We supply flying schools and autopilot developers, who train and test outdoors and sometimes carry a small camera.
We need a carbon-frame quadcopter drone that pupils can fly, knock about and repair.

1. Volume is 1,000 a year. It is a middle-priced product: cost matters, but after flying time and repair.
2. It is a 500 mm machine, measured between diagonally opposite motor axes. Complete, it stands no more than 330 mm high, to suit our transport cases.
3. Ready to fly it weighs at most 1.7 kg. It carries a further 0.5 kg of payload.
4. It uses our stock pack: 14.8 V, 3,700 mAh, 136 x 42 x 29 mm, 360 g, with a 60 A XT60 plug. It hovers for 15 minutes without payload and lands with a quarter of the charge left.
5. The pack is changed without tools and with the camera still fitted.
6. Full thrust is at least 1.8 times the weight with payload.
7. Our camera gimbals clamp on two 10 mm round bars at 60 mm centres and need 45 mm of free bar at the front. They reach 130 mm below the bars' axes and are 150 mm wide.
8. It survives a 3 g landing with payload, taken on one corner of the undercarriage.
9. Propellers are changed by hand and must not work loose. A broken arm or leg is changed at a bench with hand tools only, the other arms staying in place.
10. It holds position by satellite, and its compass stays true at full power. The autopilot's sockets, USB included, are reached without dismantling.
11. It works with our 2.4 GHz transmitters and 915 MHz ground stations.
12. It flies in dry weather from grass and dusty ground, at 0 to 40 °C.

## Design

**What the brief loads**

I plan for 1.5 kg ready to fly and 2.0 kg with payload. Weight is then 19.6 N, or 4.9 N a rotor. I size each arm for 12 N of thrust. A 3 g landing gives 2.0 x 9.81 x 3 = 59 N, and the brief puts all of it on one corner.

**Propellers that fit a 500 mm cross**

Neighbouring motors stand 354 mm apart. Propellers of 254 mm leave 100 mm between discs. At 203 mm, hover power rises by about 254 / 203 = 1.25, and 15 minutes would become 12. At 330 mm only 24 mm remains between discs, and the motors need more torque.

I expect 10.6 N from each rotor at 9,800 rpm, for 0.16 N m. Hover without payload then needs about 5,700 rpm and 0.055 N m.

**Motor and propeller seat**

A wound stator of 22 x 16 mm at 900 rpm/V gives 0.0106 N m/A. It is rated at 0.10 N m and peaks at 0.19 N m with 18 A, so it drives the propeller directly. I buy stator, magnets and bearings, and turn the base, bell and shaft.

Two 4 x 9 x 4 mm bearings sit at the ends of the base tube. Thrust passes from a clip and shim under the lower one into a step in the base. The propeller screws on to an M6 thread, right-hand on the anticlockwise rotors and left-hand on the others, so drag tightens it. A separate nut would need a spanner.

**Arms that can be replaced**

An arm cut in one piece with a 2 mm plate, 40 mm wide, would see 12 N x 179 mm / 26.7 mm³ = 80 MPa at its root, and one crash would scrap the frame. I hold four separate arms between two plates 20 mm apart. The root moment becomes a pair of forces of about 100 N in the plates.

Four thousand arms a year justify a mould. Each is PA6-GF30 with an open truss, moulded round a 4 mm pultruded carbon rod. Even if the rod alone took the moment at its inner end, it would see 12 x 176 / 6.28 = 336 MPa, which pultruded carbon bears. The truss asks for drafted windows. Brass inserts take the plate screws, so that an arm can come off repeatedly.

**A lower plate that is also the wiring**

Full thrust draws 4 x 0.16 / 0.0106 = 60 A. A separate harness would need splices to four arms. I make the lower plate from 2 mm FR4 with heavy copper planes: pack current enters at two pads and leaves at each arm. The copper's thickness isn't set yet and must be worked out for 60 A. The top plate carries no current and is routed from 2 mm phenolic laminate, which is cheap and insulates where leads pass its edges. Carbon is kept for the arm rods, skids, gimbal bars and mast, so the frame is carbon only in part. The buyer asked for a carbon frame: will he take this one, or pay more for a carbon top plate, its edges covered where leads pass? The struts must stay laminate, since carbon so close to the 2.4 GHz antenna would shade it.

Each speed controller hangs under its arm in the propeller's wash. At 18 A its two conducting transistors lose 18² x 0.0066 = 2.1 W. Through about 15.5 K/W of pad, plate and air that is a rise of 33 K, still to be tested.

**Legs wide enough for a camera**

The leg sockets are 101 mm apart under the plate. Upright struts would leave 81 mm between the foam sleeves, too little for a 150 mm gimbal. Splayed by 17 degrees, they put the skids 202 mm apart and leave 182 mm.

One strut a side keeps the view open and the parts few; four struts would double the joints. The strut is a sawn phenolic laminate tube, 16 x 14 mm. With 59 N at the skid's end, 131 mm from the strut, the combined moment at the socket's mouth is about 8.1 N m. That gives 8,100 / 166 mm³ = 49 MPa, about half of what the laminate bears. The skid is a bought 10 x 8 mm carbon tube and sees 59 x 109 / 58 mm³ = 111 MPa.

The same landing twists the strut with 2.3 N m. Clamps alone could slip, so a cross screw locks each end. If it took all the twist it would see 2,260 / 8 = 280 N. This joint is the leg's weak point: the screw presses on the tube's 1 mm wall with 280 / 2.2 = 127 MPa, and the wall must be thickened there if the laminate can't bear it.

**Rails, tray and pack**

Two 10 mm carbon tubes, 260 mm long, form the gimbal bars. They hang in rubber grommets from four moulded hangers. Past the front grommets 55 mm of each bar is free. The bar axes are 162 mm above the floor.

The pack could ride on top, but the autopilot's sockets need that place. It lies on a laminate tray under the rails, in a bay 44 mm wide for a 42 mm pack. Above it are 175 - 166.5 = 8.5 mm, less 1.3 mm of strap. It slides in from the rear, so the camera stays on.

A payload centred 100 mm ahead moves the balance 0.5 x 100 / 2.0 = 25 mm forward. Each front rotor then lifts about 5.6 N, at 0.085 N m, within its rating.

**Compass, radios and leads**

On the top plate a compass would sit 22 mm above copper that carries 60 A. A 4 mm carbon mast raises it to 107 mm above that copper. The autopilot lies on foam on the top plate, its board forming the lid of an open case.

The 2.4 GHz antenna hangs below the frame from a jack in the lower plate. The 915 MHz whip hangs from the rear of the left rail. Supply pairs run under the arms and are tied there. The GPS cable falls in a free loop. It is tied to the lower plate and gripped by a rubber boot at the mast head, so its plugs take no pull.

**Processes**

Arms, sockets, tees, hangers, carriers and propellers are moulded in PA6-GF30. The clamps are parted in the plane of their slits, with slides for the bores. Plates and tray are routed. Mast fittings and motor metalwork are turned. Tubes and rods are bought to length, except the struts, which are sawn and drilled in a jig.

**Assembly and service**

The upper bearing goes into each motor base first. Its inner ring is backed from below while the shaft is pressed in, because a tight fit could need some 600 N, more than the balls bear. The lower bearing, shim and clip follow.

The inner lengths of the arms' supply leads are soldered to the lower plate first. Legs, mast foot and arms go on it, and each arm's two supply leads are plugged in. Rails and tray follow from below, then the top plate, autopilot and mast. Propellers are spun on before the pack is plugged in.

An arm comes off with five screws. One of the two lower screws lies above a rail, which slides back out of its grommets to free it. The arm's signal lead is unplugged, with any leads that pass through its root. Supply leads that ran unbroken to the plate would need a soldering iron, so each has a 3.5 mm bullet connector under the arm, just outside the plate. It bears 40 A against the 18 A peak. The plus lead has its socket on the plate's side and the minus lead on the arm's, so the two cannot be crossed. Held by their inner ends, they part as the arm is drawn out.

These eight connectors cost money and weigh 9.6 g, and they replace 1.6 g of lead. Hover cannot spare the other 8 g. The pack therefore rests on two rubber strips of 12 x 38 mm, 1.6 g in all, where pads of 36 x 38 mm on both faces of the tray would weigh 9.8 g.

**Check against the brief**

1. Volume: met by moulds, routing and turning. Cost: not costed; to be priced before release.
2. Size: met, 500 mm and 294 mm high.
3. Mass: 1.5 kg is planned against 1.7 kg; the parts are still to be summed. Payload: met by calculation, 0.5 kg on the rails, with 2.5 N x 30 mm / 58 mm³ = 1.3 MPa in each bar.
4. Hover: 3.7 x 0.75 / 11 A = 0.25 h, just 15 minutes with no margin; to be tested. If it falls short, mass must come off, first from the aluminium mast fittings. With payload I expect about 10 minutes.
5. Pack change: met, since strap and XT60 open by hand and the pack leaves by the rear.
6. Thrust: 42.4 / 19.6 = 2.2 by calculation, with the plug at its 60 A limit; the autopilot holds the current there. To be tested.
7. Gimbal: met, with 55 mm of free bar, 162 mm below the axes and 182 mm between sleeves. The gimbal must stay ahead of the 2.4 GHz antenna, which hangs 25 mm ahead of the centre.
8. Corner landing: the skids hold by calculation, and so do the struts away from their screw holes. The upper hole lies on the side that bends most; its stress must be worked out, or the hole turned a quarter. Clamps, cross screws, socket inserts and the lower plate are to be tested.
9. Legs: met; a clamp screw and a cross screw free each one. Propellers: they come off by hand, and drag tightens them, but slowing the motors electrically would act the other way. The controllers are therefore set to let the motors coast as they slow, which makes the aircraft answer a little more slowly. At steady speed their transistors still carry the current between pulses, since diodes alone would waste power that hover cannot spare. The propellers' hold is to be tested. Arms: met, since the supply leads unplug and the rest is screws and ties.
10. Sockets: met, on the board's open face, with USB through a window in the case's side. Position and compass at full power: to be tested.
11. Radios: both fitted; range to be tested, and the buyer to be asked which protocols his sets use.
12. Dry weather: heat and dust to be tested. At 0 °C the pack gives less charge, so it must be warmed first to reach 15 minutes. The motors are open, and only the bearings have shields.

Two more weak spots remain. Arm resonances may fall inside the working range and are to be tested; bells and propellers are balanced, but the arms are not stiffened. Their frequencies must be worked out, and spine or rod thickened if they fall there. And the pack has no fuse or cut-off, and only its plug isolates it. Quadcopters of this size commonly fly without a fuse, since one that opened in the air would drop the aircraft; the handbook must tell pupils to part the XT60 before any repair and after every crash. Whether that is enough for his schools, the buyer has still to say.

design.py (build123d, millimetres) builds the pieces and their assembly, and ends with product, the parts list, where each made piece names the folder of its shop programs. Its other words: bodies: what moves as one, the first standing still; joins: how the copies of a body hold; joints: a tree, each at 0 in the pose drawn; cables: drawn only; order: each copy with the way it comes from, and how far; show: about six seconds of the product at work; carries: the load of its use; yearly: how many are made in a year; spec: the ratings, loads, sizes and flows of such a product; drives: what moves each axis; tools: tool points with their payload; balances: it walks, flies, swims or balances. Part 1 of 3:

FILE: design.py
"""500 mm X quadcopter: truss arms between two plates, four outrunners, T-legs, payload rails and a GPS mast."""
import functools
import math

from build123d import *


# ---- Frame (+x is forward) ----
MOTOR_RADIUS = 250
ARM_ANGLES = (-45, -135, 135, 45)  # front right, rear right, rear left, front left
BLADE_ANGLES = (52, 108, 62, 143)
BELL_ANGLES = (30, 84, 51, 20)
PLATE_T, PLATE_GAP = 2, 20
POWER_Z = 175  # underside of the power plate
DECK_Z = POWER_Z + PLATE_T
ROOT_Z = DECK_Z + PLATE_GAP
TOP_Z = ROOT_Z + PLATE_T
DRAFT = 0.6
M25_CLEAR, M3_CLEAR, TAPPING_CLEAR, TAPPING_PILOT = 2.9, 3.4, 2.6, 1.7
M25_INSERT, M3_INSERT, INSERT_LENGTH = 3.5, 4, 4

# ---- Arm: x from the aircraft's centre, z from the top of the root ----
NOSE_X, NOSE_R = 34, 4.5
POST_X, POST_Y, POST_BACK, POST_FRONT = 63, 16, 59, 67
ROOT_SCREWS = [(NOSE_X, 0), (POST_X, POST_Y), (POST_X, -POST_Y)]
ROOT_T, ROOT_HALF, ROOT_END = 4, 20, 71
ROOT_WINDOW, ROOT_WINDOW_R = [(35, 0), (58, -15), (58, 15)], 3.5
PEG_X, PEG_D, PEG_H = 65, 2.5, 0.8  # low enough to slip out under the loosened plate
ARCH_HALF, ARCH_Z, CROSS_WALL_X = 11.5, -12, 68.5  # cable way between the posts
KNEE_X, KNEE_HALF, KNEE_UNDER = 114, 12.3, -7
NECK_X, NECK_HALF, NECK_UNDER = 214, 11, 2.5
RISE, RISE_END = 12, 227
SPINE_HALF, FLANK_ANGLE = 4.6, 25
RIB, SIDE_RAIL, TRUSS_BAYS, TRUSS_END = 1.5, 2.1, 8, 221
ROD_D, ROD_X, ROD_LENGTH, ROD_DEPTH = 4, 74, 144, 4
ROD_PINS, ROD_PIN_D = (108, 186), 2
GROOVE_W, GROOVE_DEPTH, GROOVE_END = 4, 8, 106  # cores the spine out from below as far as the knee
ARM_POCKETS = [(68.7, 15.6, 4.6, 4.6, -2), (69.5, 0, 5, 24, -2), (215, 0, 14, 5, 4)]  # x, y, length, width, top
PAD_D, PAD_T, PAD_FLOOR, PAD_RIM, PAD_BORE = 45, 5, 4, 3, 9
PAD_WINDOW_R, PAD_WINDOW_W, PAD_WINDOWS = 15.5, 4.6, 8
LEAD_RADIUS = 10  # where the phase leads drop out of the motor
MOTOR_HOLES = [(45, 8), (135, 9.5), (225, 8), (315, 9.5)]  # angle and radius: the standard 16 x 19 cross of M3
TIE_X, TIE_W, TIE_T = (119, 178), 3, 0.9
SLOPE = math.degrees(math.atan2(RISE, RISE_END - ROOT_END))
UNDER_SLOPE = math.degrees(math.atan2(NECK_UNDER - KNEE_UNDER, NECK_X - KNEE_X))

# ---- Plates ----
LOBE_CORNER, WAIST = (66, 20.5), 50
CABLE_SLOT_Y, CABLE_SLOT = 41, (32, 5.5)
TOP_WINDOW, TOP_SLOT_X, TOP_SLOT = (26, 18), 22, (18, 4)  # under the autopilot
POWER_OUTLINE = [(43, 61), (59, 46), (76, 42), (79, 26), (103, 26)]  # one quarter
MODULE_X, TIE_SLOT_Y, TIE_SLOT = -8, 13, (14, 4)  # the power module is tied down between the plates
POWER_SLOTS = [(-44, 0, 14, 8), (44, 0, 14, 8), (MODULE_X, TIE_SLOT_Y, *TIE_SLOT), (MODULE_X, -TIE_SLOT_Y, *TIE_SLOT)]  # x, y, length, width
GPS_TIE_AT, GPS_TIE_SLOT, GPS_TIE_WEB = (44, -18), (5, 2), 4  # the GPS cable is tied down where it comes in between the plates
POWER_SLOTS += [(GPS_TIE_AT[0], GPS_TIE_AT[1] + side * (GPS_TIE_WEB + GPS_TIE_SLOT[1]) / 2, *GPS_TIE_SLOT) for side in (1, -1)]
JACK_AT, JACK_HOLE = (25, 47), 6.5  # for the control antenna's bulkhead jack
ESC_PAD_X, ESC_PAD_Y, ESC_PAD_HOLE = 47, 4, 1.7
MAIN_PAD_X, MAIN_PAD_Y, MAIN_PAD = 24, 8, (12, 9)  # on the top face only, 7 mm apart and 20 mm under the top plate

# ---- Motor: z from the pad ----
# Base tube, bearings, stator, magnets and shaft are those of a 2216 outrunner
CAN_D, BASE_FOOT_D, BASE_T = 30, 26, 4
BASE_VENT_D, BASE_NOTCH_W, BASE_NOTCH_H = 5, 6, 2.5
TUBE_D, TUBE_BORE, TUBE_TOP, STATOR_SHOULDER_D = 11, 7.5, 23, 12.4
BEARING_BORE, BEARING_D, BEARING_W, BEARING_PRESS = 4, 9, 4, 0.01  # 684
STATOR_D, STATOR_Z, STATOR_H, TEETH, TOOTH_W, YOKE_D, SHOE_D, END_TURN = 22, 6, 16, 12, 1.6, 13.4, 20.4, 1.2
AIR_GAP, POLES, MAGNET_W, MAGNET_H = 0.25, 14, 4.5, 15
RING_BORE, RING_Z, RING_H = 27, 4.5, 19.5
SPIGOT_H, SPIGOT_PRESS = 3, 0.04  # the ring's seat on the cap holds about 3 N m
COMB_D, COMB_H, COMB_SLOT = 26.8, 1.5, 4.6  # teeth under the spigot lead the ring on and space the magnets
CAP_RIM_Z, CAP_EDGE, CAP_BORE, CAP_CEILING, CAP_CONE_TOP, BOSS_D, BOSS_Z = 25, 0.4, 24, 26, 28.5, 12, 30
CAP_WINDOW_IN, CAP_WINDOW_OUT, CAP_WINDOW_ARC, CAP_WINDOW_R, CAP_WINDOWS = 7.2, 11.8, 66, 1.6, 4
SEAT_D, SEAT_PRESS, COLLAR_D, COLLAR_Z, STEP_D = 6.5, 0.025, 8, 24.5, 5.4
JOURNAL_D, SHIM_T, CLIP_GROOVE_D, CLIP_T, SHAFT_END = 4, 0.5, 3.2, 0.6, -2.4  # the shim is picked from 0.3 to 0.7 to set the end play
THREAD_D, THREAD_PITCH, THREAD_TOP, RELIEF_D, RELIEF_W = 6, 1, 38.5, 4.6, 2  # M6 propeller seat
GLUE_LINE, PLUG_GRIP = 0.04, 0.03
RING_TOP = RING_Z + RING_H
MAGNET_TOP = RING_TOP - SPIGOT_H
SEAT_TOP = BOSS_Z - 0.5

# ---- Propeller: 254 x 114, z from the middle of the hub ----
PROP_D, HUB_D, HUB_H, SHANK_D = 254, 16.5, 8, 9
DOME_H, DOME_FLAT_D, NUT_THREAD, NUT_DRILL = 9, 7, 10.5, 13
TIP_RAKE = 28
SHANK_ROOT, GATE_Y, GATE_D, GATE_DEPTH = 0.5, 6.4, 2.5, 0.5  # the gate is drilled away under the hub
BLADE_EDGE = 0.3  # the trailing edge's land
TAIL_T, TAIL_LENGTH = 0.8, 0.6  # the blade is at the mould's least wall this far ahead of the land
BLADE_SHAPE = [(0.015, 0.3), (0.06, 0.58), (0.16, 0.87), (0.33, 1), (0.55, 0.89), (0.78, 0.56), (1, 0)]  # shares of chord and thickness
BLADE_ROWS = [  # radius; leading edge y, z; trailing edge y, z; thickness
    (6, 5, 2.4, -5, -2.6, 3), (14, 8.5, 3.2, -10, -4.6, 3), (24, 11, 3.6, -16, -6.8, 2.8), (36, 11, 3.6, -20, -7.8, 2.6), (48, 10.4, 3.6, -17.8, -5.9, 2.4),
    (66, 9, 3.4, -13, -2.8, 2.1), (100, 6.2, 3.2, -8.5, 0.4, 1.6), (128, 4, 3.2, -7, 1.6, 1.3)]
BLADE_SECTIONS = 22

# ---- Legs ----
SKID_Y, SPLAY = 101, 17
SKID_D, SKID_LENGTH, STRUT_D, STRUT_LENGTH, TUBE_WALL = 10, 262, 16, 160, 1
SLEEVE_D, SLEEVE_X, SLEEVE_PITCH, SLEEVE_BANDS, SLEEVE_GROOVE, SLEEVE_GRIP = 20, 24, 16, 6, 1.6, 1
RUBBER_GRIP, TUBE_PLAY = 0.6, 0.2  # on the diameter
SKID_CAP_D, SKID_CAP_LENGTH, SKID_CAP_END = 12.6, 12, 1.5
TEE_D, TEE_LENGTH, TEE_TOP, TEE_FLOOR, CLAMP_D = 14.5, 44, 28, 7, 20
EAR_REACH, EAR_H, EAR_T, EAR_SCREW, SLIT = 17.5, 9, 8.4, 13.3, 1.4
CLAMP_PLAY, LOCK_BOSS_D, LOCK_SEAT = 0.1, 6, 11.5
LOCK_Z, LOCK_HOLE = 8, 2.3  # a cross screw enters the strut this far from each end, so that the skid cannot swivel
SOCKET_LENGTH, FLANGE_T, FLANGE_HALF, FLANGE_OUT, FLANGE_IN = 21, 4, 18, 10, 22
SOCKET_SCREWS = [(x, y) for x in (-14, 14) for y in (2, 18)]
SKID_Z, CLAMP_BORE = SLEEVE_D / 2, STRUT_D + CLAMP_PLAY
LEG_LENGTH = (POWER_Z - SKID_Z) / math.cos(math.radians(SPLAY))
SOCKET_Y = round(SKID_Y - LEG_LENGTH * math.sin(math.radians(SPLAY)), 2)
SOCKET_FLOOR = LEG_LENGTH - TEE_FLOOR - STRUT_LENGTH

# ---- Rails, tray and pack ----
RAIL_D, RAIL_LENGTH, RAIL_Y, RAIL_Z = 10, 260, 30, 162  # 10 mm tubes at 60 mm, the usual gimbal rail
EYE_D, EYE_OUT, EYE_T, HANGER_X, HANGER_SCREW, PILOT_DEPTH = 12, 19, 4.5, 70, 5, 5.5
EYE_FLAT = 8  # the eyes' inner sides leave a bay 44 wide
GROMMET_D, GROMMET_BARB_D, GROMMET_W = 15, 13.2, 10.5
CARRIER_X, CARRIER_FOOT, CARRIER_SCREWS, SKIRT_LENGTH, SKIRT_T = 38, 3, (-5, 0.5), 18, 2
TRAY_TOP, TRAY_LENGTH, TRAY_W, TRAY_WAIST, TRAY_WAIST_LENGTH = 136, 104, 70, 61, 44
TRAY_SLOT, TRAY_SLOT_PITCH, TRAY_SLOTS = (28, 5), 12, 7
SUNK_HEAD_D, COUNTERSINK_D = 4.4, 4.6  # the tray's screws lie under its face
PACK = (136, 42, 29)  # a 4S 3,700 mAh pack, which slides in from the rear
GRIP_PAD, GRIP_PAD_X = (12, 38, 1.5), 30  # strips under the pack, either side of the strap
STRAP_W, STRAP_T, STRAP_SLOT, STRAP_LOW = 20, 1.3, (23, 3.5), 88
STRAP_SLOT_Y = PACK[1] / 2 + 1
XT60, XT60_SHROUD, XT60_NOSE = (15.6, 8.2, 8), 16, 7.5  # AMASS XT60, 24 long when mated
XT60_AT, XT60_LEAN, XT60_PITCH = (-72, 54, 129), 12, 7.2  # it hangs on its leads, to be parted with both hands
BALANCE_PLUG = (14.8, 4.1, 7.5)  # JST XH, five ways

# ---- Electronics ----
ESC, ESC_X, ESC_ABOVE, SHRINK_T, ESC_TAPE = (46, 19, 1.2), 160, 1.9, 0.3, (30, 16, 0.5)  # the board in its sleeve
ESC_LEAD_PITCH, SUPPLY_PAD_X, PHASE_PAD_X, SLEEVE_NECK_X = 6, -20.4, 14.5, -17
FET, FET_X, FET_PITCH = (6, 5, 1), 11, 7.2  # all six lie on the board's lower face, with no other part under their plate
GAP_PAD, SPREADER = (24, 18, 1), (24, 18, 0.8)  # centred on the transistors; their heat goes through the pad to the plate in the propeller's wash
PAD_SQUEEZE = 0.2  # sleeve and outer tie press the transistors this far into the soft pad
LOW_FET_X, HIGH_FET_X = FET_X - FET_PITCH / 2, FET_X + FET_PITCH / 2
BULK_D, BULK_LENGTH, BULK_X = 8, 11.5, -24.5  # the bulk capacitor lies off the board's supply end
BULK_LEG_D, BULK_HOLE, BULK_LEGS = 0.6, 0.8, [(-21.2, y) for y in (-1.75, 1.75)]  # plus, minus
ESC_BELOW = FET[2] - PAD_SQUEEZE + GAP_PAD[2] + SPREADER[2]
BULLET_X, BULLET_D, BULLET_LENGTH, BULLET_PITCH = 208, 4.4, 18, 5
SUPPLY_PLUG_X = 85  # two more bullets, in the supply leads just outside the power plate, so that an arm comes off without a soldering iron
CASE, CASE_WALL, CASE_R = (88, 45, 11), 1.6, 2
PILOT, PILOT_Z, PILOT_SCREWS = (84, 41, 1.6), 9, [(x, y) for x in (-38.5, 38.5) for y in (-17, 17)]
USB_X, USB_WINDOW, USB_Z = 29, (9, 4), 7.5
VENT_X, VENT, VENT_Z = (-27, -15), (5.5, 2.5), 3.5
NOTCH_X, NOTCH = 38, (5, 0.8)  # in the case's lower edge, beside the USB window
DAMPER, DAMPER_AT = (12, 12, 6), [(x, y) for x in (-32, 32) for y in (-12, 12)]
GH_AT = {"power": (-37.5, 5), "gps": (-14, 4), "radio": (-3, 8)}
GH_SOCKET, GH_PLUG_H = (4.3, 10.8, 4.2), 2  # JST GH, six ways at 1.25 mm
HEADER_AT, HEADER_PITCH, HEADER_BASE = (30, 16), 2.54, 2.5
RECEIVER_AT, RECEIVER, RECEIVER_PINS, RECEIVER_PITCH = (28, -1), (26, 17, 5.5), 12, 2
BIND_BUTTON_AT, BIND_BUTTON = (2, 2), (3.5, 2.5, 0.4)
UFL_AT, UFL_BASE, UFL_D, UFL_H, UFL_MATED_H = (21, 13.5), (2.6, 2.6, 0.35), 2, 1.25, 2.4  # U.FL, at the receiver's antenna pin
UFL_TAIL, UFL_TAIL_Z, UFL_ANGLE, PIGTAIL_D = 3.5, 1.6, 105, 1.13
JACK_THREAD, JACK_FLANGE, JACK_BODY, JACK_TAIL, JACK_TAIL_Z, JACK_NUT_H = 11, 2, (5, 5, 7), 6, 5, 2  # angled RP-SMA bulkhead jack
DIPOLE_D, DIPOLE_TIP_D, DIPOLE_LENGTH = 9.4, 7.5, 108  # 2.4 GHz; its lower 55 mm radiate, 16 mm and more under tray and pack and 25 mm from the strut
LEAD_D, LEAD_PITCH, LEAD_SLEEVE, LEAD_SLEEVE_AT, LEAD_SLEEVE_WAY = 2, 2.2, 7, (4.5, -24, 2.6), (0, 1, 0.6)  # heat-shrink on the telemetry lead; z from the board's top
RADIO_X, RADIO, UNIT_TAPE = -78, (46, 26, 10), (26, 18, 2)
RADIO_LID, RADIO_TAPE_X = 1.2, 12
SMA_D, SMA_PITCH, SMA_LENGTH, SMA_X, SMA_NUT, SMA_PLUG_LENGTH = 6.35, 0.706, 5, -3, 8, 11  # 1/4-36 SMA
ANTENNA_X, ANTENNA_D, WHIP = -121, 10, 52  # the whip's tip
MOUNT_D, MOUNT_TOP, MOUNT_LOW, STEM_D, STEM_H, COAX_Z = 13.5, 7, -12, 7.5, 6, -4  # stem and coaxial lead
MODULE = (26, 20, 7)
CASE_Z = TOP_Z + DAMPER[2]
PILOT_TOP = CASE_Z + PILOT_Z + PILOT[2]

# ---- Mast and GPS ----
MAST_X, MAST_D, MAST_LENGTH, MAST_FIT = 86, 4, 89, 4.1
FOOT_D, FOOT_RIM, FOOT_FLARE, COLUMN_D, COLUMN_H = 34, 3.5, 12, 17, 17
FOOT_SCREW_R, FOOT_SEAT, FOOT_HOLLOW = 13.5, 2.5, (14, 6)
FOOT_SEAT_W, FOOT_SEAT_R = 5.2, 13  # each seat holds its nut by the flats
STUD_D, STUD_PITCH, STUD_H, MAST_SEAT = 8, 1.25, 10.5, 10  # M8
COLLAR_H, COLLAR_STRAIGHT, COLLAR_TOP_D, COLLAR_SCREW_Z = 20, 7, 11, 16.5
PLATFORM_D, PLATFORM_H, PLATFORM_T, PLATFORM_HUB_D, PLATFORM_HUB_H, PLATFORM_BORE, PLATFORM_SCREW_Z = 30, 10.5, 2, 10, 6, 8.5, 3
PUCK_TAPE_D, PUCK_TAPE_T = 26, 1
PUCK_D, PUCK_HALF, PUCK_FLAT_D, PUCK_WALL, CROWN_DEPTH = 56, 7.5, 26, 1.5, 0.3
GPS_D, GPS_T, GPS_Z, PUCK_SCREW_R, PUCK_SCREW_Z = 46, 1, -2, 19.5, -3.1
GPS_FLAT, GPS_SOCKET_X = 21.2, -10.5  # the board's edge and the back of its socket stand off from the cable's boot
BOOT, BOOT_TAPER, BOOT_GROOVES, BOOT_GROOVE, GPS_CABLE_D = (8, 8, 7.5), 1.2, (3, 5.5), (0.9, 0.5), 4.4
BOOT_NOTCH, BOOT_SQUEEZE, BOOT_NECK_LENGTH, BOOT_FLANGE = 6.4, 0.4, 3.4, (1.2, 10, 4.4)  # the shells' screws squeeze the boot's neck on to the jacket
BOOT_BORE, GPS_JACKET_X = GPS_CABLE_D - RUBBER_GRIP, -22.5  # the jacket runs through the whole boot
PLATFORM_Z = DECK_Z + MAST_SEAT + MAST_LENGTH - PLATFORM_BORE
PUCK_Z = PLATFORM_Z + PLATFORM_H + PUCK_TAPE_T + PUCK_HALF

UP = (Align.CENTER, Align.CENTER, Align.MIN)
DOWN = (Align.CENTER, Align.CENTER, Align.MAX)


def tan(angle):
    return math.tan(math.radians(angle))


def polar(radius, angle):
    return radius * math.cos(math.radians(angle)), radius * math.sin(math.radians(angle))


def turned(point, angle):
    x, y, _ = Vector(*point).rotate(Axis.Z, angle)
    return x, y


def between(x, x0, v0, x1, v1):
    return v0 + (v1 - v0) * (x - x0) / (x1 - x0)


def outline(points, plane=Plane.XY, radius=0):
    """A closed polygon on a plane, its corners rounded."""
    area = sum(a[0] * b[1] - b[0] * a[1] for a, b in zip(points, [*points[1:], points[0]]))
    face = Face(Wire.make_polygon([(*p, 0) for p in (points if area > 0 else points[::-1])]))
    return plane * (face.fillet_2d(radius, face.vertices()) if radius else face)


def half_section(points):
    """Radius and height, to be revolved about Z."""
    return outline(points, Plane.XZ)


def drafted(face, height, angle):
    """A prism on a level face that narrows away from it."""
    prism = Solid.extrude(face, (0, 0, height))
    sides = [f for f in prism.faces() if abs(f.normal_at().Z) < 0.5]
    return prism.draft(sides, Plane(face.center(), z_dir=(0, 0, height)), angle)


def looking_down(z):
    return Plane((0, 0, z), x_dir=(1, 0, 0), z_dir=(0, 0, -1))


def tube(d, length, wall=0):
    with BuildPart() as part:
        with BuildSketch():
            Circle(d / 2)
            if wall:
                Circle(d / 2 - wall, mode=Mode.SUBTRACT)
        extrude(amount=length)
    return part.part


def slab(size, radius):
    with BuildPart() as part:
        with BuildSketch():
            RectangleRounded(size[0], size[1], radius)
        extrude(amount=size[2])
    return part.part


# ================= Arm =================
def spine_top(x):
    return between(x, ROOT_END, 0, RISE_END, RISE)


def underside(x):
    return between(x, KNEE_X, KNEE_UNDER, NECK_X, NECK_UNDER)


def half_width(x):
    return between(x, ROOT_END, ROOT_HALF, KNEE_X, KNEE_HALF) if x < KNEE_X else between(x, KNEE_X, KNEE_HALF, NECK_X, NECK_HALF)


def on_spine(x, depth=0):
    return Pos(x, 0, spine_top(x) - depth) * Rot(0, -SLOPE, 0)


def under_arm(x):
    return Pos(x, 0, underside(x)) * Rot(0, -UNDER_SLOPE, 0)


ROD_PLACE = on_spine(ROD_X, ROD_DEPTH) * Rot(0, 90, 0)


def truss_cells():
    """The triangles between the ribs' centre lines on one side of the spine."""
    inner = lambda x: (x, SPINE_HALF - RIB / 2 + 0.2)
    outer = lambda x: (x, half_width(x) - SIDE_RAIL + RIB / 2)
    middle = lambda a, b: ((a[0] + b[0]) / 2, (a[1] + b[1]) / 2)
    a, b, c, d = (round(between(f, 0, ROOT_END + 0.5, 1, KNEE_X)) for f in (0, 0.22, 0.56, 0.86))
    first = middle(outer(b), inner(c))
    cells = [(inner(a), outer(a), outer(b)), (inner(a), outer(b), inner(b)),
             (inner(b), outer(b), first), (inner(b), first, inner(c)), (outer(b), outer(c), inner(c)),
             (inner(c), outer(c), outer(d)), (inner(c), outer(d), inner(d))]
    step = (TRUSS_END - d) / (2 * TRUSS_BAYS)
    nodes = [outer(d), *((outer if k % 2 else inner)(d + k * step) for k in range(2 * TRUSS_BAYS + 1))]
    return cells + list(zip(nodes, nodes[1:], nodes[2:]))


@functools.cache
def truss_windows():
    """The cores of the truss: each cell less half a rib all round, wider below."""
    cores = []
    for cell in truss_cells():
        corners = [Vector(*p) for p in cell]
        sides = [(corners[k - 1] - corners[k - 2]).length for k in range(3)]
        centre = sum((p * s for p, s in zip(corners, sides)), Vector()) / sum(sides)
        room = (corners[1] - corners[0]).cross(corners[2] - corners[0]).length / sum(sides)
        clear = room - RIB / 2 + 0.1
        window = [centre + (p - centre) * (clear / room) for p in corners]
        low = spine_top(centre.X) - (20 if centre.X < KNEE_X else 12)
        for side in (1, -1):
            face = outline([(p.X, side * p.Y) for p in window], Plane.XY.offset(low), 0.65)
            cores.append(drafted(face, spine_top(centre.X) + 2 - low, DRAFT))
    return cores


@functools.cache
def arm_envelope():
    """The arm before its truss is opened: root, posts, beam and pad."""
    lean = PLATE_GAP * tan(1)
    with BuildPart() as arm:
        with BuildSketch(Plane.XY.offset(RISE + 1), mode=Mode.PRIVATE) as plan:
            side = [(NOSE_X - NOSE_R, NOSE_R - 1), (POST_BACK - 1, ROOT_HALF), (ROOT_END, ROOT_HALF), (KNEE_X, KNEE_HALF), (MOTOR_RADIUS, half_width(MOTOR_RADIUS))]
            add(outline(side + [(x, -y) for x, y in side[::-1]]))
            with Locations((MOTOR_RADIUS, 0)):
                Circle(PAD_D / 2)
            for x0, x1, radius in ((0, NOSE_X, 3), (POST_BACK - 2, POST_BACK, 3), (ROOT_END - 1, ROOT_END + 1, 30), (KNEE_X - 1, KNEE_X + 1, 100), (NECK_X, MOTOR_RADIUS - 5, 22)):
                fillet(plan.vertices().filter_by_position(Axis.X, x0, x1), radius)
        add(drafted(plan.sketch.face(), -RISE - PLATE_GAP - 2, DRAFT))
        top = [(0, 0), (ROOT_END, 0), (RISE_END, RISE), (MOTOR_RADIUS + PAD_D, RISE)]
        bottom = [(MOTOR_RADIUS + PAD_D, RISE - PAD_T), (RISE_END + 5, RISE - PAD_T), (NECK_X, NECK_UNDER), (KNEE_X, KNEE_UNDER), (ROOT_END, 3.5 - PLATE_GAP),
                  (POST_FRONT, -PLATE_GAP), (POST_BACK + lean, -PLATE_GAP), (POST_BACK, -ROOT_T), (0, -ROOT_T)]
        extrude(outline(top + bottom, Plane.XZ), PAD_D, both=True, mode=Mode.INTERSECT)
        # The flanks fall from the spine to the side rails, and run out at root and pad
        for side in (1, -1):
            edge = [(ROOT_END + 1, ROOT_HALF + 1), (KNEE_X, SPINE_HALF), (NECK_X, SPINE_HALF), (RISE_END + 8, ROOT_HALF)]
            wedges = [outline([(side * (y - 2), spine_top(x) + 2 * tan(FLANK_ANGLE)), (side * (y + 20), spine_top(x) - 20 * tan(FLANK_ANGLE)), (side * (y + 20), spine_top(x) + 4)], Plane.YZ.offset(x)) for x, y in edge]
            loft(wedges, ruled=True, mode=Mode.SUBTRACT)
        # Cable way between the posts
        for x1, z in ((KNEE_X, ARCH_Z), (CROSS_WALL_X, -ROOT_T)):
            way = outline([(POST_BACK - 3, -ARCH_HALF), (x1, -ARCH_HALF), (x1, ARCH_HALF), (POST_BACK - 3, ARCH_HALF)], Plane.XY.offset(-PLATE_GAP - 1))
            add(drafted(way, PLATE_GAP + 1 + z, 1), mode=Mode.SUBTRACT)
        with Locations((PEG_X, 0, 0)):
            Cone(PEG_D / 2, PEG_D / 2 - 0.2, PEG_H, align=UP)
    return arm.part


@functools.cache
def make_arm():
    with BuildPart() as arm:
        add(arm_envelope())
        add(truss_windows(), mode=Mode.SUBTRACT)
        # Root: window and seats of the heat-set inserts
        extrude(outline(ROOT_WINDOW, Plane.XY.offset(-ROOT_T - 1), ROOT_WINDOW_R).moved(Pos(0.5, 0, 0)), ROOT_T + 2, taper=1, mode=Mode.SUBTRACT)
        with Locations(*ROOT_SCREWS):
            Cylinder(M25_INSERT / 2, INSERT_LENGTH + 0.3, align=DOWN, mode=Mode.SUBTRACT)
        with Locations(*[(x, y, -PLATE_GAP) for x, y in ROOT_SCREWS[1:]]):
            Cylinder(M25_INSERT / 2, INSERT_LENGTH + 0.3, align=UP, mode=Mode.SUBTRACT)
            Cone(M25_INSERT / 2 - 0.1, M25_CLEAR / 2, PLATE_GAP, align=UP, mode=Mode.SUBTRACT)
        # Pockets from below keep the walls even behind the posts and at the neck
        for x, y, length, width, top in ARM_POCKETS:
            with BuildSketch(Plane.XY.offset(top - PLATE_GAP), mode=Mode.PRIVATE) as mouths:
                with Locations(*{(x, y), (x, -y)}):
                    RectangleRounded(length, width, 1)
            add([drafted(face, PLATE_GAP, DRAFT) for face in mouths.sketch.faces()], mode=Mode.SUBTRACT)
        # Spine: the rod's room, the marks of the pins that hold it in the mould, and the groove under it
        add(ROD_PLACE * tube(ROD_D, ROD_LENGTH), mode=Mode.SUBTRACT)
        with Locations(*[(x, 0) for x in ROD_PINS]):
            Cylinder(ROD_PIN_D / 2, 3 * PLATE_GAP, mode=Mode.SUBTRACT)
        with BuildSketch(Plane(on_spine((ROD_X + GROOVE_END) / 2, GROOVE_DEPTH + 8))):
            SlotOverall(GROOVE_END - ROD_X, GROOVE_W + 1.5)
        extrude(amount=8, taper=SLOPE + 1, mode=Mode.SUBTRACT)
        # Pad: hollow under the guard rim, cooling windows, lead window and screw holes
        with BuildSketch(Plane((MOTOR_RADIUS, 0, RISE - PAD_T - 3))) as hollow:
            Circle(PAD_D / 2 - PAD_RIM)
            Rectangle(MOTOR_RADIUS - TRUSS_END + 1.2, 2 * (NECK_HALF - PAD_RIM + 0.6), align=(Align.MAX, Align.CENTER))
            fillet(hollow.vertices().group_by(Axis.X)[1], 16)
            fillet(hollow.vertices().group_by(Axis.X)[0], 1.5)
        extrude(amount=PAD_T + 3 - PAD_FLOOR, taper=2, mode=Mode.SUBTRACT)
        with BuildSketch(Plane((MOTOR_RADIUS, 0, RISE - PAD_FLOOR - 0.5))):
            Circle(PAD_BORE / 2)
            with PolarLocations(PAD_WINDOW_R, PAD_WINDOWS - 1, 180 + 360 / PAD_WINDOWS, 360 - 360 / PAD_WINDOWS):
                SlotOverall(8.5, PAD_WINDOW_W, rotation=90)
            with Locations((-LEAD_RADIUS - 2.5, 0)):
                RectangleRounded(11, 7, 2.5)
        extrude(amount=PAD_FLOOR + 1, taper=1, mode=Mode.SUBTRACT)
        with Locations(*[Pos(MOTOR_RADIUS, 0, RISE) * Pos(polar(r, a)) for a, r in MOTOR_HOLES]):
            Cylinder(M3_CLEAR / 2, 2 * PAD_T, mode=Mode.SUBTRACT)
    return arm.part


def make_arm_rod():
    return tube(ROD_D, ROD_LENGTH)


# ================= Plates =================
def cable_slots():
    with Locations((0, CABLE_SLOT_Y), (0, -CABLE_SLOT_Y)):
        SlotOverall(*CABLE_SLOT, mode=Mode.SUBTRACT)


def make_top_plate():
    with BuildPart() as plate:
        with BuildSketch() as face:
            with BuildLine():
                x, y = LOBE_CORNER
                for angle in ARM_ANGLES:
                    ThreePointArc(turned((x, -y), angle), polar(ROOT_END, angle), turned((x, y), angle))
                    ThreePointArc(turned((x, y), angle), polar(WAIST, angle + 45), turned((x, -y), angle + 90))
            make_face()
            fillet(face.vertices(), 3)
            for angle in ARM_ANGLES:
                add(Rot(0, 0, angle) * outline(ROOT_WINDOW, radius=ROOT_WINDOW_R), mode=Mode.SUBTRACT)
            cable_slots()
            RectangleRounded(*TOP_WINDOW, 3, mode=Mode.SUBTRACT)
            with Locations((TOP_SLOT_X, 0), (-TOP_SLOT_X, 0)):
                SlotOverall(*TOP_SLOT, rotation=90, mode=Mode.SUBTRACT)
        extrude(amount=PLATE_T)
        with Locations(*[turned(p, angle) for angle in ARM_ANGLES for p in [*ROOT_SCREWS, (PEG_X, 0)]]):
            Hole(M25_CLEAR / 2)
    return plate.part


POST_SCREWS_AT = [turned(p, angle) for angle in ARM_ANGLES for p in ROOT_SCREWS[1:]]
SOCKET_SCREWS_AT = [turned((x, y - SOCKET_Y), angle) for angle in (0, 180) for x, y in SOCKET_SCREWS]
EYES = [(sx, sy) for sy in (-1, 1) for sx in (-1, 1)]
HANGER_SCREWS_AT = [(sx * HANGER_X, sy * RAIL_Y + y) for sx, sy in EYES for y in (-HANGER_SCREW, HANGER_SCREW)]
CARRIER_SCREWS_AT = [(sx * CARRIER_X, sy * (RAIL_Y + y)) for sx, sy in EYES for y in CARRIER_SCREWS]
FOOT_SCREWS = [polar(FOOT_SCREW_R, 45 + 90 * k) for k in range(4)]
FOOT_SCREWS_AT = [(MAST_X + x, y) for x, y in FOOT_SCREWS]
POWER_HOLES = [(M25_CLEAR, POST_SCREWS_AT + FOOT_SCREWS_AT), (M3_CLEAR, SOCKET_SCREWS_AT), (TAPPING_CLEAR, HANGER_SCREWS_AT), (JACK_HOLE, [JACK_AT])]
ESC_PADS = [[turned((ESC_PAD_X, side * ESC_PAD_Y), angle) for side in (-1, 1)] for angle in ARM_ANGLES]  # plus, minus
MAIN_PADS = [(MAIN_PAD_X, side * MAIN_PAD_Y) for side in (1, -1)]


def power_plate_face():
    with BuildSketch() as face:
        right = [(x, -y) for x, y in POWER_OUTLINE] + POWER_OUTLINE[::-1]
        add(outline(right + [(-x, -y) for x, y in right], radius=4))
        for x, y, length, width in POWER_SLOTS:
            with Locations((x, y)):
                SlotOverall(length, width, mode=Mode.SUBTRACT)
    return face.sketch.face()


def make_power_plate():
    with BuildPart() as plate:
        extrude(power_plate_face(), PLATE_T, dir=(0, 0, 1))
        for d, places in [*POWER_HOLES, (ESC_PAD_HOLE, sum(ESC_PADS, []))]:
            with Locations(*places):
                Hole(d / 2)
    return plate.part


# ================= Motor =================
LEAD_IN = 0.3


def make_motor_base():
    seat, bore, neck, shoulder = (BEARING_D - BEARING_PRESS) / 2, TUBE_BORE / 2, (TUBE_D - GLUE_LINE) / 2, STATOR_SHOULDER_D / 2
    with BuildPart() as base:
        revolve(half_section([
            (seat + LEAD_IN, 0), (BASE_FOOT_D / 2, 0), (CAN_D / 2, BASE_NOTCH_H + 0.5), (CAN_D / 2, BASE_T), (shoulder, BASE_T), (shoulder, STATOR_Z), (neck, STATOR_Z),
            (neck, TUBE_TOP - LEAD_IN), (neck - LEAD_IN, TUBE_TOP), (seat + LEAD_IN, TUBE_TOP), (seat, TUBE_TOP - LEAD_IN), (seat, TUBE_TOP - BEARING_W), (bore, TUBE_TOP - BEARING_W),
            (bore, BEARING_W), (seat, BEARING_W), (seat, LEAD_IN)]), Axis.Z)
        with BuildSketch():
            with PolarLocations(LEAD_RADIUS + 5, 4):
                SlotCenterToCenter(10, BASE_NOTCH_W)
        extrude(amount=BASE_NOTCH_H, mode=Mode.SUBTRACT)
        with PolarLocations(LEAD_RADIUS, 4):
            Hole(BASE_VENT_D / 2)
        with Locations(*[polar(r, a) for a, r in MOTOR_HOLES]):
            Hole(3 / 2)
    return base.part


def sector(inner, outer, arc):
    """A piece of a ring, centred on +X."""
    return Face(Wire([Edge.make_three_point_arc(polar(outer, -arc / 2), (outer, 0), polar(outer, arc / 2)), Edge.make_line(polar(outer, arc / 2), polar(inner, arc / 2)),
                      Edge.make_three_point_arc(polar(inner, arc / 2), (inner, 0), polar(inner, -arc / 2)), Edge.make_line(polar(inner, -arc / 2), polar(outer, -arc / 2))]))


def make_stator():
    """The laminated stack, drawn as one block."""
    with BuildPart() as stator:
        with BuildSketch(Plane.XY.offset(STATOR_Z)):
            Circle(YOKE_D / 2)
            with PolarLocations(0, TEETH):
                Rectangle(SHOE_D / 2 + 0.3, TOOTH_W, align=(Align.MIN, Align.CENTER))
                add(sector(SHOE_D / 2, STATOR_D / 2, 360 / TEETH - 7))
            Circle(TUBE_D / 2, mode=Mode.SUBTRACT)
        extrude(amount=STATOR_H)
    return stator.part


def make_winding():
    """Twelve coils, one on each tooth, and the ring of their links under the stack."""
    inner, outer, middle = YOKE_D / 2 + 0.2, SHOE_D / 2 - 0.4, STATOR_Z + STATOR_H / 2
    with BuildPart() as coil:
        for r in (inner, outer):
            with BuildSketch(Plane((r, 0, middle), x_dir=(0, 1, 0), z_dir=(1, 0, 0))):
                RectangleRounded(2 * r * tan(180 / TEETH) - 0.4, STATOR_H + 2 * END_TURN, END_TURN)
        loft(ruled=True)
        with Locations((outer, 0, middle)):
            Box(STATOR_D, TOOTH_W, STATOR_H, mode=Mode.SUBTRACT)
    with BuildPart() as winding:
        with PolarLocations(0, TEETH):
            add(coil.part)
        revolve(half_section([(inner - 0.4, STATOR_Z - 0.9), (inner + 0.5, STATOR_Z - 0.9), (inner + 0.5, STATOR_Z - 0.2), (inner - 0.4, STATOR_Z - 0.2)]), Axis.Z)
    return winding.part


def make_flux_ring():
    inner, outer = RING_BORE / 2, CAN_D / 2
    with BuildPart() as ring:
        revolve(half_section([(inner, RING_Z), (outer - LEAD_IN, RING_Z), (outer, RING_Z + LEAD_IN), (outer, RING_TOP - LEAD_IN), (outer - LEAD_IN, RING_TOP), (inner + LEAD_IN, RING_TOP), (inner, RING_TOP - LEAD_IN)]), Axis.Z)
    return ring.part


def make_magnet():
    """Magnetised through its thickness. North and south face the stator in turn, which gives seven pole pairs."""
    with BuildPart() as magnet:
        with BuildSketch(Plane.XY.offset(MAGNET_TOP)):
            Circle((RING_BORE - GLUE_LINE) / 2)
            Circle(STATOR_D / 2 + AIR_GAP, mode=Mode.SUBTRACT)
            Rectangle(RING_BORE, MAGNET_W, align=(Align.MIN, Align.CENTER), mode=Mode.INTERSECT)
        extrude(amount=-MAGNET_H)
    return magnet.part


def cap_window():
    window = sector(CAP_WINDOW_IN, CAP_WINDOW_OUT, CAP_WINDOW_ARC)
    return window.fillet_2d(CAP_WINDOW_R, window.vertices())


def make_bell_cap():
    seat, spigot, comb, outer, low = SEAT_D / 2, (RING_BORE + SPIGOT_PRESS) / 2, COMB_D / 2, CAN_D / 2, MAGNET_TOP - COMB_H
    with BuildPart() as cap:
        revolve(half_section([
            (CAP_BORE / 2, low), (comb - LEAD_IN, low), (comb, low + LEAD_IN), (comb, MAGNET_TOP), (spigot, MAGNET_TOP + LEAD_IN), (spigot, RING_TOP),
            (outer - LEAD_IN, RING_TOP), (outer, RING_TOP + LEAD_IN), (outer, CAP_RIM_Z - CAP_EDGE), (outer - CAP_EDGE, CAP_RIM_Z),
            (RING_BORE / 2, CAP_RIM_Z), (BOSS_D / 2, CAP_CONE_TOP), (BOSS_D / 2, BOSS_Z), (seat, BOSS_Z), (seat, CAP_CEILING + LEAD_IN), (seat + LEAD_IN, CAP_CEILING),
            (CAP_WINDOW_IN - 0.2, CAP_CEILING), (CAP_BORE / 2, CAP_RIM_Z - 1)]), Axis.Z)
        with BuildSketch(Plane.XY.offset(low)):
            with PolarLocations(0, CAP_WINDOWS):
                add(cap_window())
        extrude(amount=BOSS_Z - low, mode=Mode.SUBTRACT)
        with BuildSketch(Plane.XY.offset(low)):
            with PolarLocations(comb, POLES):
                Rectangle(4, COMB_SLOT)
        extrude(amount=COMB_H, mode=Mode.SUBTRACT)
    return cap.part


def make_shaft():
    journal, seat, groove_top = JOURNAL_D / 2, (SEAT_D + SEAT_PRESS) / 2, -SHIM_T + 0.05
    with BuildPart() as shaft:
        revolve(half_section([
            (0, SHAFT_END), (journal - LEAD_IN, SHAFT_END), (journal, SHAFT_END + LEAD_IN), (journal, -SHIM_T - CLIP_T), (CLIP_GROOVE_D / 2, -SHIM_T - CLIP_T), (CLIP_GROOVE_D / 2, groove_top), (journal, groove_top),
            (journal, TUBE_TOP), (STEP_D / 2, TUBE_TOP), (STEP_D / 2, COLLAR_Z), (COLLAR_D / 2, COLLAR_Z), (COLLAR_D / 2, CAP_CEILING), (seat, CAP_CEILING), (seat, SEAT_TOP - LEAD_IN), (seat - LEAD_IN, SEAT_TOP),
            (RELIEF_D / 2, SEAT_TOP), (RELIEF_D / 2, SEAT_TOP + RELIEF_W), (THREAD_D / 2, SEAT_TOP + RELIEF_W), (THREAD_D / 2, THREAD_TOP - 0.7), (THREAD_D / 2 - 0.7, THREAD_TOP), (0, THREAD_TOP)]), Axis.Z)
    return shaft.part


def ring_of(bore, outside, width):
    return tube(outside, width, (outside - bore) / 2)


def make_inner_ring():
    return ring_of(BEARING_BORE, 5.6, BEARING_W)


def make_outer_ring():
    """With its balls and shields."""
    return ring_of(5.9, BEARING_D, BEARING_W)


def make_shim():
    return ring_of(4.1, 5.6, SHIM_T)


def make_clip():
    with BuildPart() as clip:
        with BuildSketch():
            Circle(7 / 2)
            Circle(CLIP_GROOVE_D / 2, mode=Mode.SUBTRACT)
            add(outline([(0, -1.3), (1.2, -1.3), (4, -1.6), (4, 1.6), (1.2, 1.3), (0, 1.3)]), mode=Mode.SUBTRACT)
        extrude(amount=CLIP_T)
    return clip.part


# ================= Propeller =================
def blade_stations():
    """The blade's rows at even steps, on curves that never overshoot them."""
    rows = BLADE_ROWS
    rates = [[(v - u) / (b[0] - a[0]) for u, v in zip(a, b)] for a, b in zip(rows, rows[1:])]
    slopes = [rates[0], *([2 * p * q / (p + q) if p * q > 0 else 0 for p, q in zip(a, b)] for a, b in zip(rates, rates[1:])), rates[-1]]
    stations = []
    for i in range(BLADE_SECTIONS):
        r = between(i, 0, rows[0][0], BLADE_SECTIONS - 1, rows[-1][0])
        k = min(sum(row[0] <= r for row in rows), len(rows) - 1) - 1
        h = rows[k + 1][0] - rows[k][0]
        t = (r - rows[k][0]) / h
        stations.append([(1 + 2 * t) * (1 - t) ** 2 * a + t * (1 - t) ** 2 * h * p + t * t * (3 - 2 * t) * b + t * t * (t - 1) * h * q for a, b, p, q in zip(rows[k], rows[k + 1], slopes[k], slopes[k + 1])])
    return stations


def aerofoil(hand, r, lead_y, lead_z, trail_y, trail_z, thickness):
    """A nearly flat-bottomed section with a round nose, thickest at a third of its chord, and bevelled on both sides to the trailing edge."""
    lead, trail = Vector(r, hand * lead_y, lead_z), Vector(r, hand * trail_y, trail_z)
    chord = (trail - lead) * (1 - TAIL_LENGTH / (trail - lead).length)

    def skin(f, h, share):
        return lead + chord * f + (0, 0, h * thickness * between(min(f, 0.33), 0, math.copysign(0.5, share), 0.33, share) + f ** 3 * math.copysign(TAIL_T / 2, share))
    back, face = ([skin(f, h, share) for f, h in BLADE_SHAPE] for share in (0.78, -0.22))
    steps = [math.sqrt(f) for f, _ in BLADE_SHAPE]
    round_nose = Edge.make_spline([*back[::-1], lead, *face], parameters=[*(-t for t in steps[::-1]), 0, *steps])
    return Wire([round_nose, *Wire.make_polygon([face[-1], trail - (0, 0, BLADE_EDGE / 2), trail + (0, 0, BLADE_EDGE / 2), back[-1]], close=False).edges()])


@functools.cache
def propeller_moulding(hand):
    """hand: 1 turns anticlockwise seen from above, -1 clockwise."""
    with BuildPart() as blade:
        add(Solid.make_loft([aerofoil(hand, *row) for row in blade_stations()]))
        corner = BLADE_ROWS[-1][3]
        split(bisect_by=Plane((math.sqrt((PROP_D / 2) ** 2 - corner ** 2), hand * corner, 0), z_dir=(*polar(1, hand * TIP_RAKE), 0)), keep=Keep.BOTTOM)
    with BuildPart() as prop:
        waist = HUB_D / 2 - HUB_H / 2 * tan(1)
        revolve(half_section([(SHANK_D / 2, -HUB_H / 2), (waist, -HUB_H / 2), (HUB_D / 2, 0), (waist, HUB_H / 2), (SHANK_D / 2 + SHANK_ROOT, HUB_H / 2), (SHANK_D / 2, HUB_H / 2 - SHANK_ROOT)]), Axis.Z)
        with PolarLocations(0, 2):
            add(blade.part)
    return prop.part


def propeller(hand):
    with BuildPart() as prop:
        add(propeller_moulding(hand))
        with Locations((0, GATE_Y, GATE_DEPTH - HUB_H / 2)):
            Cylinder(GATE_D / 2, GATE_DEPTH, align=DOWN, mode=Mode.SUBTRACT)
    return prop.part


def make_propeller_ccw():
    return propeller(1)


def make_propeller_cw():
    return propeller(-1)


DOME_SKIRT = 1.5
DOME_R = ((HUB_D - DOME_FLAT_D) ** 2 / 4 + (DOME_H - DOME_SKIRT) ** 2) / (HUB_D - DOME_FLAT_D)

def make_dome_nut():
    """Its knurled shank is moulded into the hub; z from the face that meets the bell."""
    core = (THREAD_D - THREAD_PITCH) / 2
    with BuildPart() as nut:
        with BuildSketch(Plane.XZ):
            with BuildLine():
                Polyline((DOME_FLAT_D / 2, HUB_H + DOME_H), (0, HUB_H + DOME_H), (0, NUT_DRILL + core * tan(31)), (core, NUT_DRILL), (core, NUT_THREAD), (THREAD_D / 2, NUT_THREAD), (THREAD_D / 2, 0),
                         (SHANK_D / 2, 0), (SHANK_D / 2, HUB_H - SHANK_ROOT), (SHANK_D / 2 + SHANK_ROOT, HUB_H), (HUB_D / 2, HUB_H), (HUB_D / 2, HUB_H + DOME_SKIRT))
                RadiusArc((HUB_D / 2, HUB_H + DOME_SKIRT), (DOME_FLAT_D / 2, HUB_H + DOME_H), -DOME_R)
            make_face()
        revolve(axis=Axis.Z)
    return nut.part


# ================= Legs =================
TO_X, TO_Y = Rot(0, 90, 0), Rot(-90, 0, 0)
STRUT_LOCKS = [Pos(0, 0, LOCK_Z) * TO_Y, Pos(0, 0, STRUT_LENGTH - LOCK_Z) * TO_X]


def make_strut():
    with BuildPart() as strut:
        add(tube(STRUT_D, STRUT_LENGTH, TUBE_WALL))
        with Locations(*STRUT_LOCKS):
            Cylinder(LOCK_HOLE / 2, STRUT_D, align=UP, mode=Mode.SUBTRACT)
    return strut.part


def lock_boss():
    """For a cross screw; z from the strut's axis."""
    wall = CLAMP_BORE / 2
    return Solid.revolve(half_section([(0, wall), (LOCK_BOSS_D / 2 + 0.1, wall), (LOCK_BOSS_D / 2, LOCK_SEAT), (0, LOCK_SEAT)]), 360, Axis.Z)


def make_skid():
    return tube(SKID_D, SKID_LENGTH, TUBE_WALL)


def make_sleeve():
    length, outer = SLEEVE_BANDS * SLEEVE_PITCH, SLEEVE_D / 2
    with BuildPart() as sleeve:
        with BuildSketch(Plane.XZ) as section:
            add(outline([((SKID_D - SLEEVE_GRIP) / 2, 0), (outer, 0), (outer, length), ((SKID_D - SLEEVE_GRIP) / 2, length)]))
            fillet(section.vertices().group_by(Axis.X)[-1], 1.5)
            with Locations(*[(outer - 0.2, k * SLEEVE_PITCH) for k in range(1, SLEEVE_BANDS)]):
                Circle(SLEEVE_GROOVE, mode=Mode.SUBTRACT)
        revolve(axis=Axis.Z)
    return sleeve.part


def make_skid_cap():
    """Stretched over the skid; its closed end is on z = 0."""
    bore, outer, lean = (SKID_D - RUBBER_GRIP) / 2, SKID_CAP_D / 2, SKID_CAP_LENGTH * tan(DRAFT)
    with BuildPart() as cap:
        revolve(half_section([(0, 0), (outer - 0.6, 0), (outer - lean, 0.5), (outer, SKID_CAP_LENGTH), (bore + LEAD_IN, SKID_CAP_LENGTH), (bore, SKID_CAP_LENGTH - 0.6), (bore - lean, SKID_CAP_END), (0, SKID_CAP_END)]), Axis.Z)
    return cap.part


TEE_SCREW_Z = TEE_TOP - EAR_H / 2
TEE_SLIT_Z = TEE_TOP - EAR_H - 4
TEE_LOCK = Pos(0, 0, TEE_FLOOR + LOCK_Z) * TO_Y


def make_tee():
    """The skid runs along X, the strut along Z."""
    with BuildPart() as tee:
        revolve(half_section([(0, -2), (TEE_D / 2 - 1, -2), (CLAMP_D / 2, TEE_FLOOR + 1), (CLAMP_D / 2, TEE_TOP), (0, TEE_TOP)]), Axis.Z)
        Cylinder(TEE_D / 2, TEE_LENGTH, rotation=(0, 90, 0))
        with BuildSketch(Plane.XZ):
            with Locations((0, TEE_SCREW_Z - 0.25)):
                RectangleRounded(2 * EAR_REACH, EAR_H - 0.5, 2)
        extrude(amount=EAR_T / 2, both=True, taper=1)
        add(TEE_LOCK * lock_boss())
        add(TEE_LOCK * tube(TAPPING_PILOT, LOCK_SEAT), mode=Mode.SUBTRACT)
        Cylinder((SKID_D + TUBE_PLAY) / 2, TEE_LENGTH, rotation=(0, 90, 0), mode=Mode.SUBTRACT)
        revolve(half_section([(0, TEE_FLOOR), (CLAMP_BORE / 2, TEE_FLOOR), (CLAMP_BORE / 2, TEE_TOP - 0.5), (CLAMP_BORE / 2 + 0.5, TEE_TOP), (0, TEE_TOP)]), Axis.Z, mode=Mode.SUBTRACT)
        with Locations((0, 0, TEE_SLIT_Z)):
            Box(3 * EAR_REACH, SLIT, TEE_TOP, align=UP, mode=Mode.SUBTRACT)
        with Locations(*[(x, 0, TEE_SCREW_Z) for x in (-EAR_SCREW, EAR_SCREW)]):
            Cylinder(M25_CLEAR / 2, EAR_T, rotation=(90, 0, 0), mode=Mode.SUBTRACT)
    return tee.part


SPLAYED = Rot(-SPLAY, 0, 0)
SOCKET_SCREW_Z = EAR_H / 2 - SOCKET_LENGTH
SOCKET_SLIT = 12
SOCKET_LOCK = SPLAYED * Pos(0, 0, -SOCKET_FLOOR - LOCK_Z) * TO_X


def socket_bore():
    """From the mouth up to the strut's seat, and on through the flange."""
    bore = CLAMP_BORE / 2
    return SPLAYED * Solid.revolve(half_section([(0, -SOCKET_LENGTH), (bore + 0.5, -SOCKET_LENGTH), (bore, 0.5 - SOCKET_LENGTH), (bore, -SOCKET_FLOOR), (bore - 1.5, -SOCKET_FLOOR), (bore - 1.7, 4), (0, 4)]), 360, Axis.Z)


def socket_moulding():
    """z from the plate's underside; the strut leaves towards -y."""
    with BuildPart() as socket:
        add(SPLAYED * Pos(0, 0, -SOCKET_LENGTH) * tube(CLAMP_D, SOCKET_LENGTH + 5))
        # The clamp ears face inwards
        with BuildSketch(Plane(SPLAYED * Plane.YZ.location)):
            with Locations((0, SOCKET_SCREW_Z + 0.25)):
                RectangleRounded(EAR_REACH, EAR_H - 0.5, 2, align=(Align.MIN, Align.CENTER))
        extrude(amount=EAR_T / 2, both=True, taper=1)
        extrude(outline([(0.5 - FLANGE_OUT, -FLANGE_T - 0.2), (FLANGE_IN, -FLANGE_T - 0.2), (FLANGE_IN, 3), (0.5 - FLANGE_OUT, 3)], Plane.YZ, 1), FLANGE_HALF, both=True, taper=DRAFT)
        split(bisect_by=Plane.XY, keep=Keep.BOTTOM)
        add(SOCKET_LOCK * lock_boss())
        add(SOCKET_LOCK * tube(TAPPING_PILOT, LOCK_SEAT), mode=Mode.SUBTRACT)
        add(socket_bore(), mode=Mode.SUBTRACT)
        with Locations(SPLAYED * Pos(0, EAR_REACH, -SOCKET_LENGTH)):
            Box(SLIT, 2 * EAR_REACH, SOCKET_SLIT, align=UP, mode=Mode.SUBTRACT)
        with Locations(SPLAYED * Pos(0, EAR_SCREW, SOCKET_SCREW_Z)):
            Cylinder(M25_CLEAR / 2, EAR_T, rotation=(0, 90, 0), mode=Mode.SUBTRACT)
    return socket.part


def make_leg_socket():
    with BuildPart() as socket:
        add(socket_moulding())
        with Locations(*SOCKET_SCREWS):
            Cylinder(M3_INSERT / 2, FLANGE_T + 0.5, align=DOWN, mode=Mode.SUBTRACT)
    return socket.part


# ================= Rails, tray and pack =================
def make_rail():
    return tube(RAIL_D, RAIL_LENGTH, TUBE_WALL)


HANGER_H = POWER_Z - RAIL_Z
CARRIER_H = RAIL_Z - TRAY_TOP


def make_hanger():
    """The rail runs along X through the origin; the flat is on the inner side, -y."""
    with BuildPart() as hanger:
        with BuildSketch(Plane.YZ):
            Circle(EYE_OUT / 2)
            Rectangle(EYE_OUT, HANGER_H, align=(Align.CENTER, Align.MIN))
            Circle(EYE_D / 2, mode=Mode.SUBTRACT)
            split(bisect_by=Plane.YZ.offset(-EYE_FLAT))
        extrude(amount=EYE_T / 2, both=True)
        with Locations(*[(0, y, HANGER_H) for y in (-HANGER_SCREW, HANGER_SCREW)]):
            Cylinder(TAPPING_PILOT / 2, PILOT_DEPTH, align=DOWN, mode=Mode.SUBTRACT)
    return hanger.part


def make_carrier():
    """The rail runs along X through the origin; the skirt is on the outer side, +y."""
    eye = EYE_OUT / 2
    with BuildPart() as carrier:
        with BuildSketch(Plane.YZ):
            Circle(eye)
            add(outline([(-eye, 0), (-eye, -CARRIER_H), (CARRIER_FOOT + 1, -CARRIER_H), (eye + 0.5, 0)]))
            Circle(EYE_D / 2, mode=Mode.SUBTRACT)
            with Locations((-1, -EYE_D - 2)):
                SlotOverall(9, 6, mode=Mode.SUBTRACT)
            split(bisect_by=Plane.YZ.offset(-EYE_FLAT))
        extrude(amount=EYE_T / 2, both=True)
        extrude(outline([(eye, 2), (CARRIER_FOOT - 0.5, -CARRIER_H - 2), (CARRIER_FOOT - 0.5 + SKIRT_T, -CARRIER_H - 2), (eye + SKIRT_T, 2)], Plane.YZ), SKIRT_LENGTH / 2, both=True, taper=1)
        split(bisect_by=Plane.XY.offset(-CARRIER_H))
        with Locations(*[(0, y, -CARRIER_H) for y in CARRIER_SCREWS]):
            Cylinder(TAPPING_PILOT / 2, PILOT_DEPTH, align=UP, mode=Mode.SUBTRACT)
    return carrier.part


def make_grommet():
    """Pushed in by its small, tapered flange."""
    bore, groove, outer, barb, half = (RAIL_D - RUBBER_GRIP) / 2, EYE_D / 2, GROMMET_D / 2, GROMMET_BARB_D / 2, GROMMET_W / 2
    with BuildPart() as grommet:
        revolve(half_section([(bore, half), (outer - 1.2, half), (outer, half - 1.2), (outer, EYE_T / 2), (groove, EYE_T / 2),
                              (groove, -EYE_T / 2), (barb, -EYE_T / 2), (barb, -EYE_T / 2 - 1), (groove - 0.3, -half), (bore, -half)]), Axis.Z)
    return grommet.part


def make_tray():
    with BuildPart() as tray:
        with BuildSketch():
            quarter = [(TRAY_WAIST_LENGTH / 2, TRAY_WAIST / 2), (TRAY_WAIST_LENGTH / 2 + 6, TRAY_W / 2), (TRAY_LENGTH / 2, TRAY_W / 2)]
            right = [(x, -y) for x, y in quarter] + quarter[::-1]
            add(outline(right + [(-x, -y) for x, y in right], radius=3))
            with Locations((0, STRAP_SLOT_Y), (0, -STRAP_SLOT_Y)):
                SlotOverall(STRAP_SLOT[0] + 1.5, STRAP_SLOT[1], mode=Mode.SUBTRACT)
            with GridLocations(TRAY_SLOT_PITCH, 0, TRAY_SLOTS, 1):
                SlotOverall(*TRAY_SLOT, rotation=90, mode=Mode.SUBTRACT)
        extrude(amount=PLATE_T)
        with Locations(*[Pos(x, y) * Rot(180, 0, 0) for x, y in CARRIER_SCREWS_AT]):
            CounterSinkHole(TAPPING_CLEAR / 2, COUNTERSINK_D / 2, counter_sink_angle=90)
    return tray.part


def make_grip_pad():
    return slab(GRIP_PAD, 4)


def make_pack():
    with BuildPart() as pack:
        with BuildSketch(Plane.YZ):
            RectangleRounded(PACK[1], PACK[2], 3, align=(Align.CENTER, Align.MIN))
        extrude(amount=PACK[0] / 2, both=True)
        chamfer(pack.edges().group_by(Axis.X)[0] + pack.edges().group_by(Axis.X)[-1], 1.5)
    return pack.part


def make_strap():
    """Tight round pack and tray, its tail hooked back in a hanging loop; z from the tray's underside."""
    half, high, low = PACK[1] / 2, PLATE_T + GRIP_PAD[2] + PACK[2], STRAP_LOW + PLATE_T - TRAY_TOP
    with BuildPart() as strap:
        with BuildSketch(Plane.YZ):
            add(outline([(-half - STRAP_T, -STRAP_T), (half + STRAP_T, -STRAP_T), (half + STRAP_T, high + STRAP_T), (-half - STRAP_T, high + STRAP_T)], radius=STRAP_T + 0.5))
            for inset, mode in ((0, Mode.ADD), (STRAP_T, Mode.SUBTRACT)):
                with BuildLine():
                    w, top = half - 1 - inset, -STRAP_T if inset else -STRAP_T / 2
                    Spline((-w, top), (-w - 2, low * 0.45), (0, low + inset), (w + 2, low * 0.45), (w, top))
                    Line((w, top), (-w, top))
                make_face(mode=mode)
            add(outline([(-half, 0), (half, 0), (half, high), (-half, high)], radius=0.5), mode=Mode.SUBTRACT)
        extrude(amount=STRAP_W / 2, both=True)
    return strap.part


def make_balance_plug():
    """Hangs from z = 0; two ribs key it."""
    with BuildPart() as plug:
        Box(*BALANCE_PLUG, align=DOWN)
        with Locations(*[(x, BALANCE_PLUG[1] / 2, -2) for x in (-4.5, 4.5)]):
            Box(1, 1.4, BALANCE_PLUG[2] - 2, align=DOWN)
    return plug.part


def xt60_key(shrink):
    """The keyed outline of an XT60: plus lies at its square end, +x, and minus at its bevelled end."""
    x, y = XT60[0] / 2 - shrink, XT60[1] / 2 - shrink
    return outline([(x, -y), (x, y), (2 - x, y), (-x, y - 2), (-x, 2 - y), (2 - x, -y)], radius=0.5)


def make_xt60_socket():
    """Its mouth is on z = 0, open below."""
    with BuildPart() as socket:
        extrude(xt60_key(0), XT60_SHROUD)
        extrude(xt60_key(0.9), XT60_NOSE + 0.5, mode=Mode.SUBTRACT)
    return socket.part


def make_xt60_plug():
    """Its shoulder is on z = 0."""
    with BuildPart() as plug:
        extrude(xt60_key(0), -XT60[2])
        extrude(xt60_key(0.9 - PLUG_GRIP / 2), XT60_NOSE)
    return plug.part


def make_power_module():
    """Sleeved board: shunt, amplifier and 5.2 V converter."""
    with BuildPart() as module:
        Box(*MODULE, align=UP)
        fillet(module.edges().filter_by(Axis.X), 1)
    return module.part


def make_module_tie():
    """Closed round the power module and through the plate's two slots; z from the plate's top."""
    slot, half, top = TIE_SLOT_Y - TIE_SLOT[1] / 2, MODULE[1] / 2, UNIT_TAPE[2] + MODULE[2]
    side = [(slot, -PLATE_T), (slot, 0), (half, top)]
    inside = outline(side + [(-y, z) for y, z in side[::-1]])
    with BuildPart() as tie:
        with BuildSketch(Plane.YZ):
            add(Face(inside.outer_wire().offset_2d(TIE_T)))
            add(inside, mode=Mode.SUBTRACT)
        extrude(amount=TIE_W / 2, both=True)
        with Locations((0, half - 3, top + TIE_T / 2)):
            Box(4.5, 4.5, 3.5, align=UP)
    return tie.part
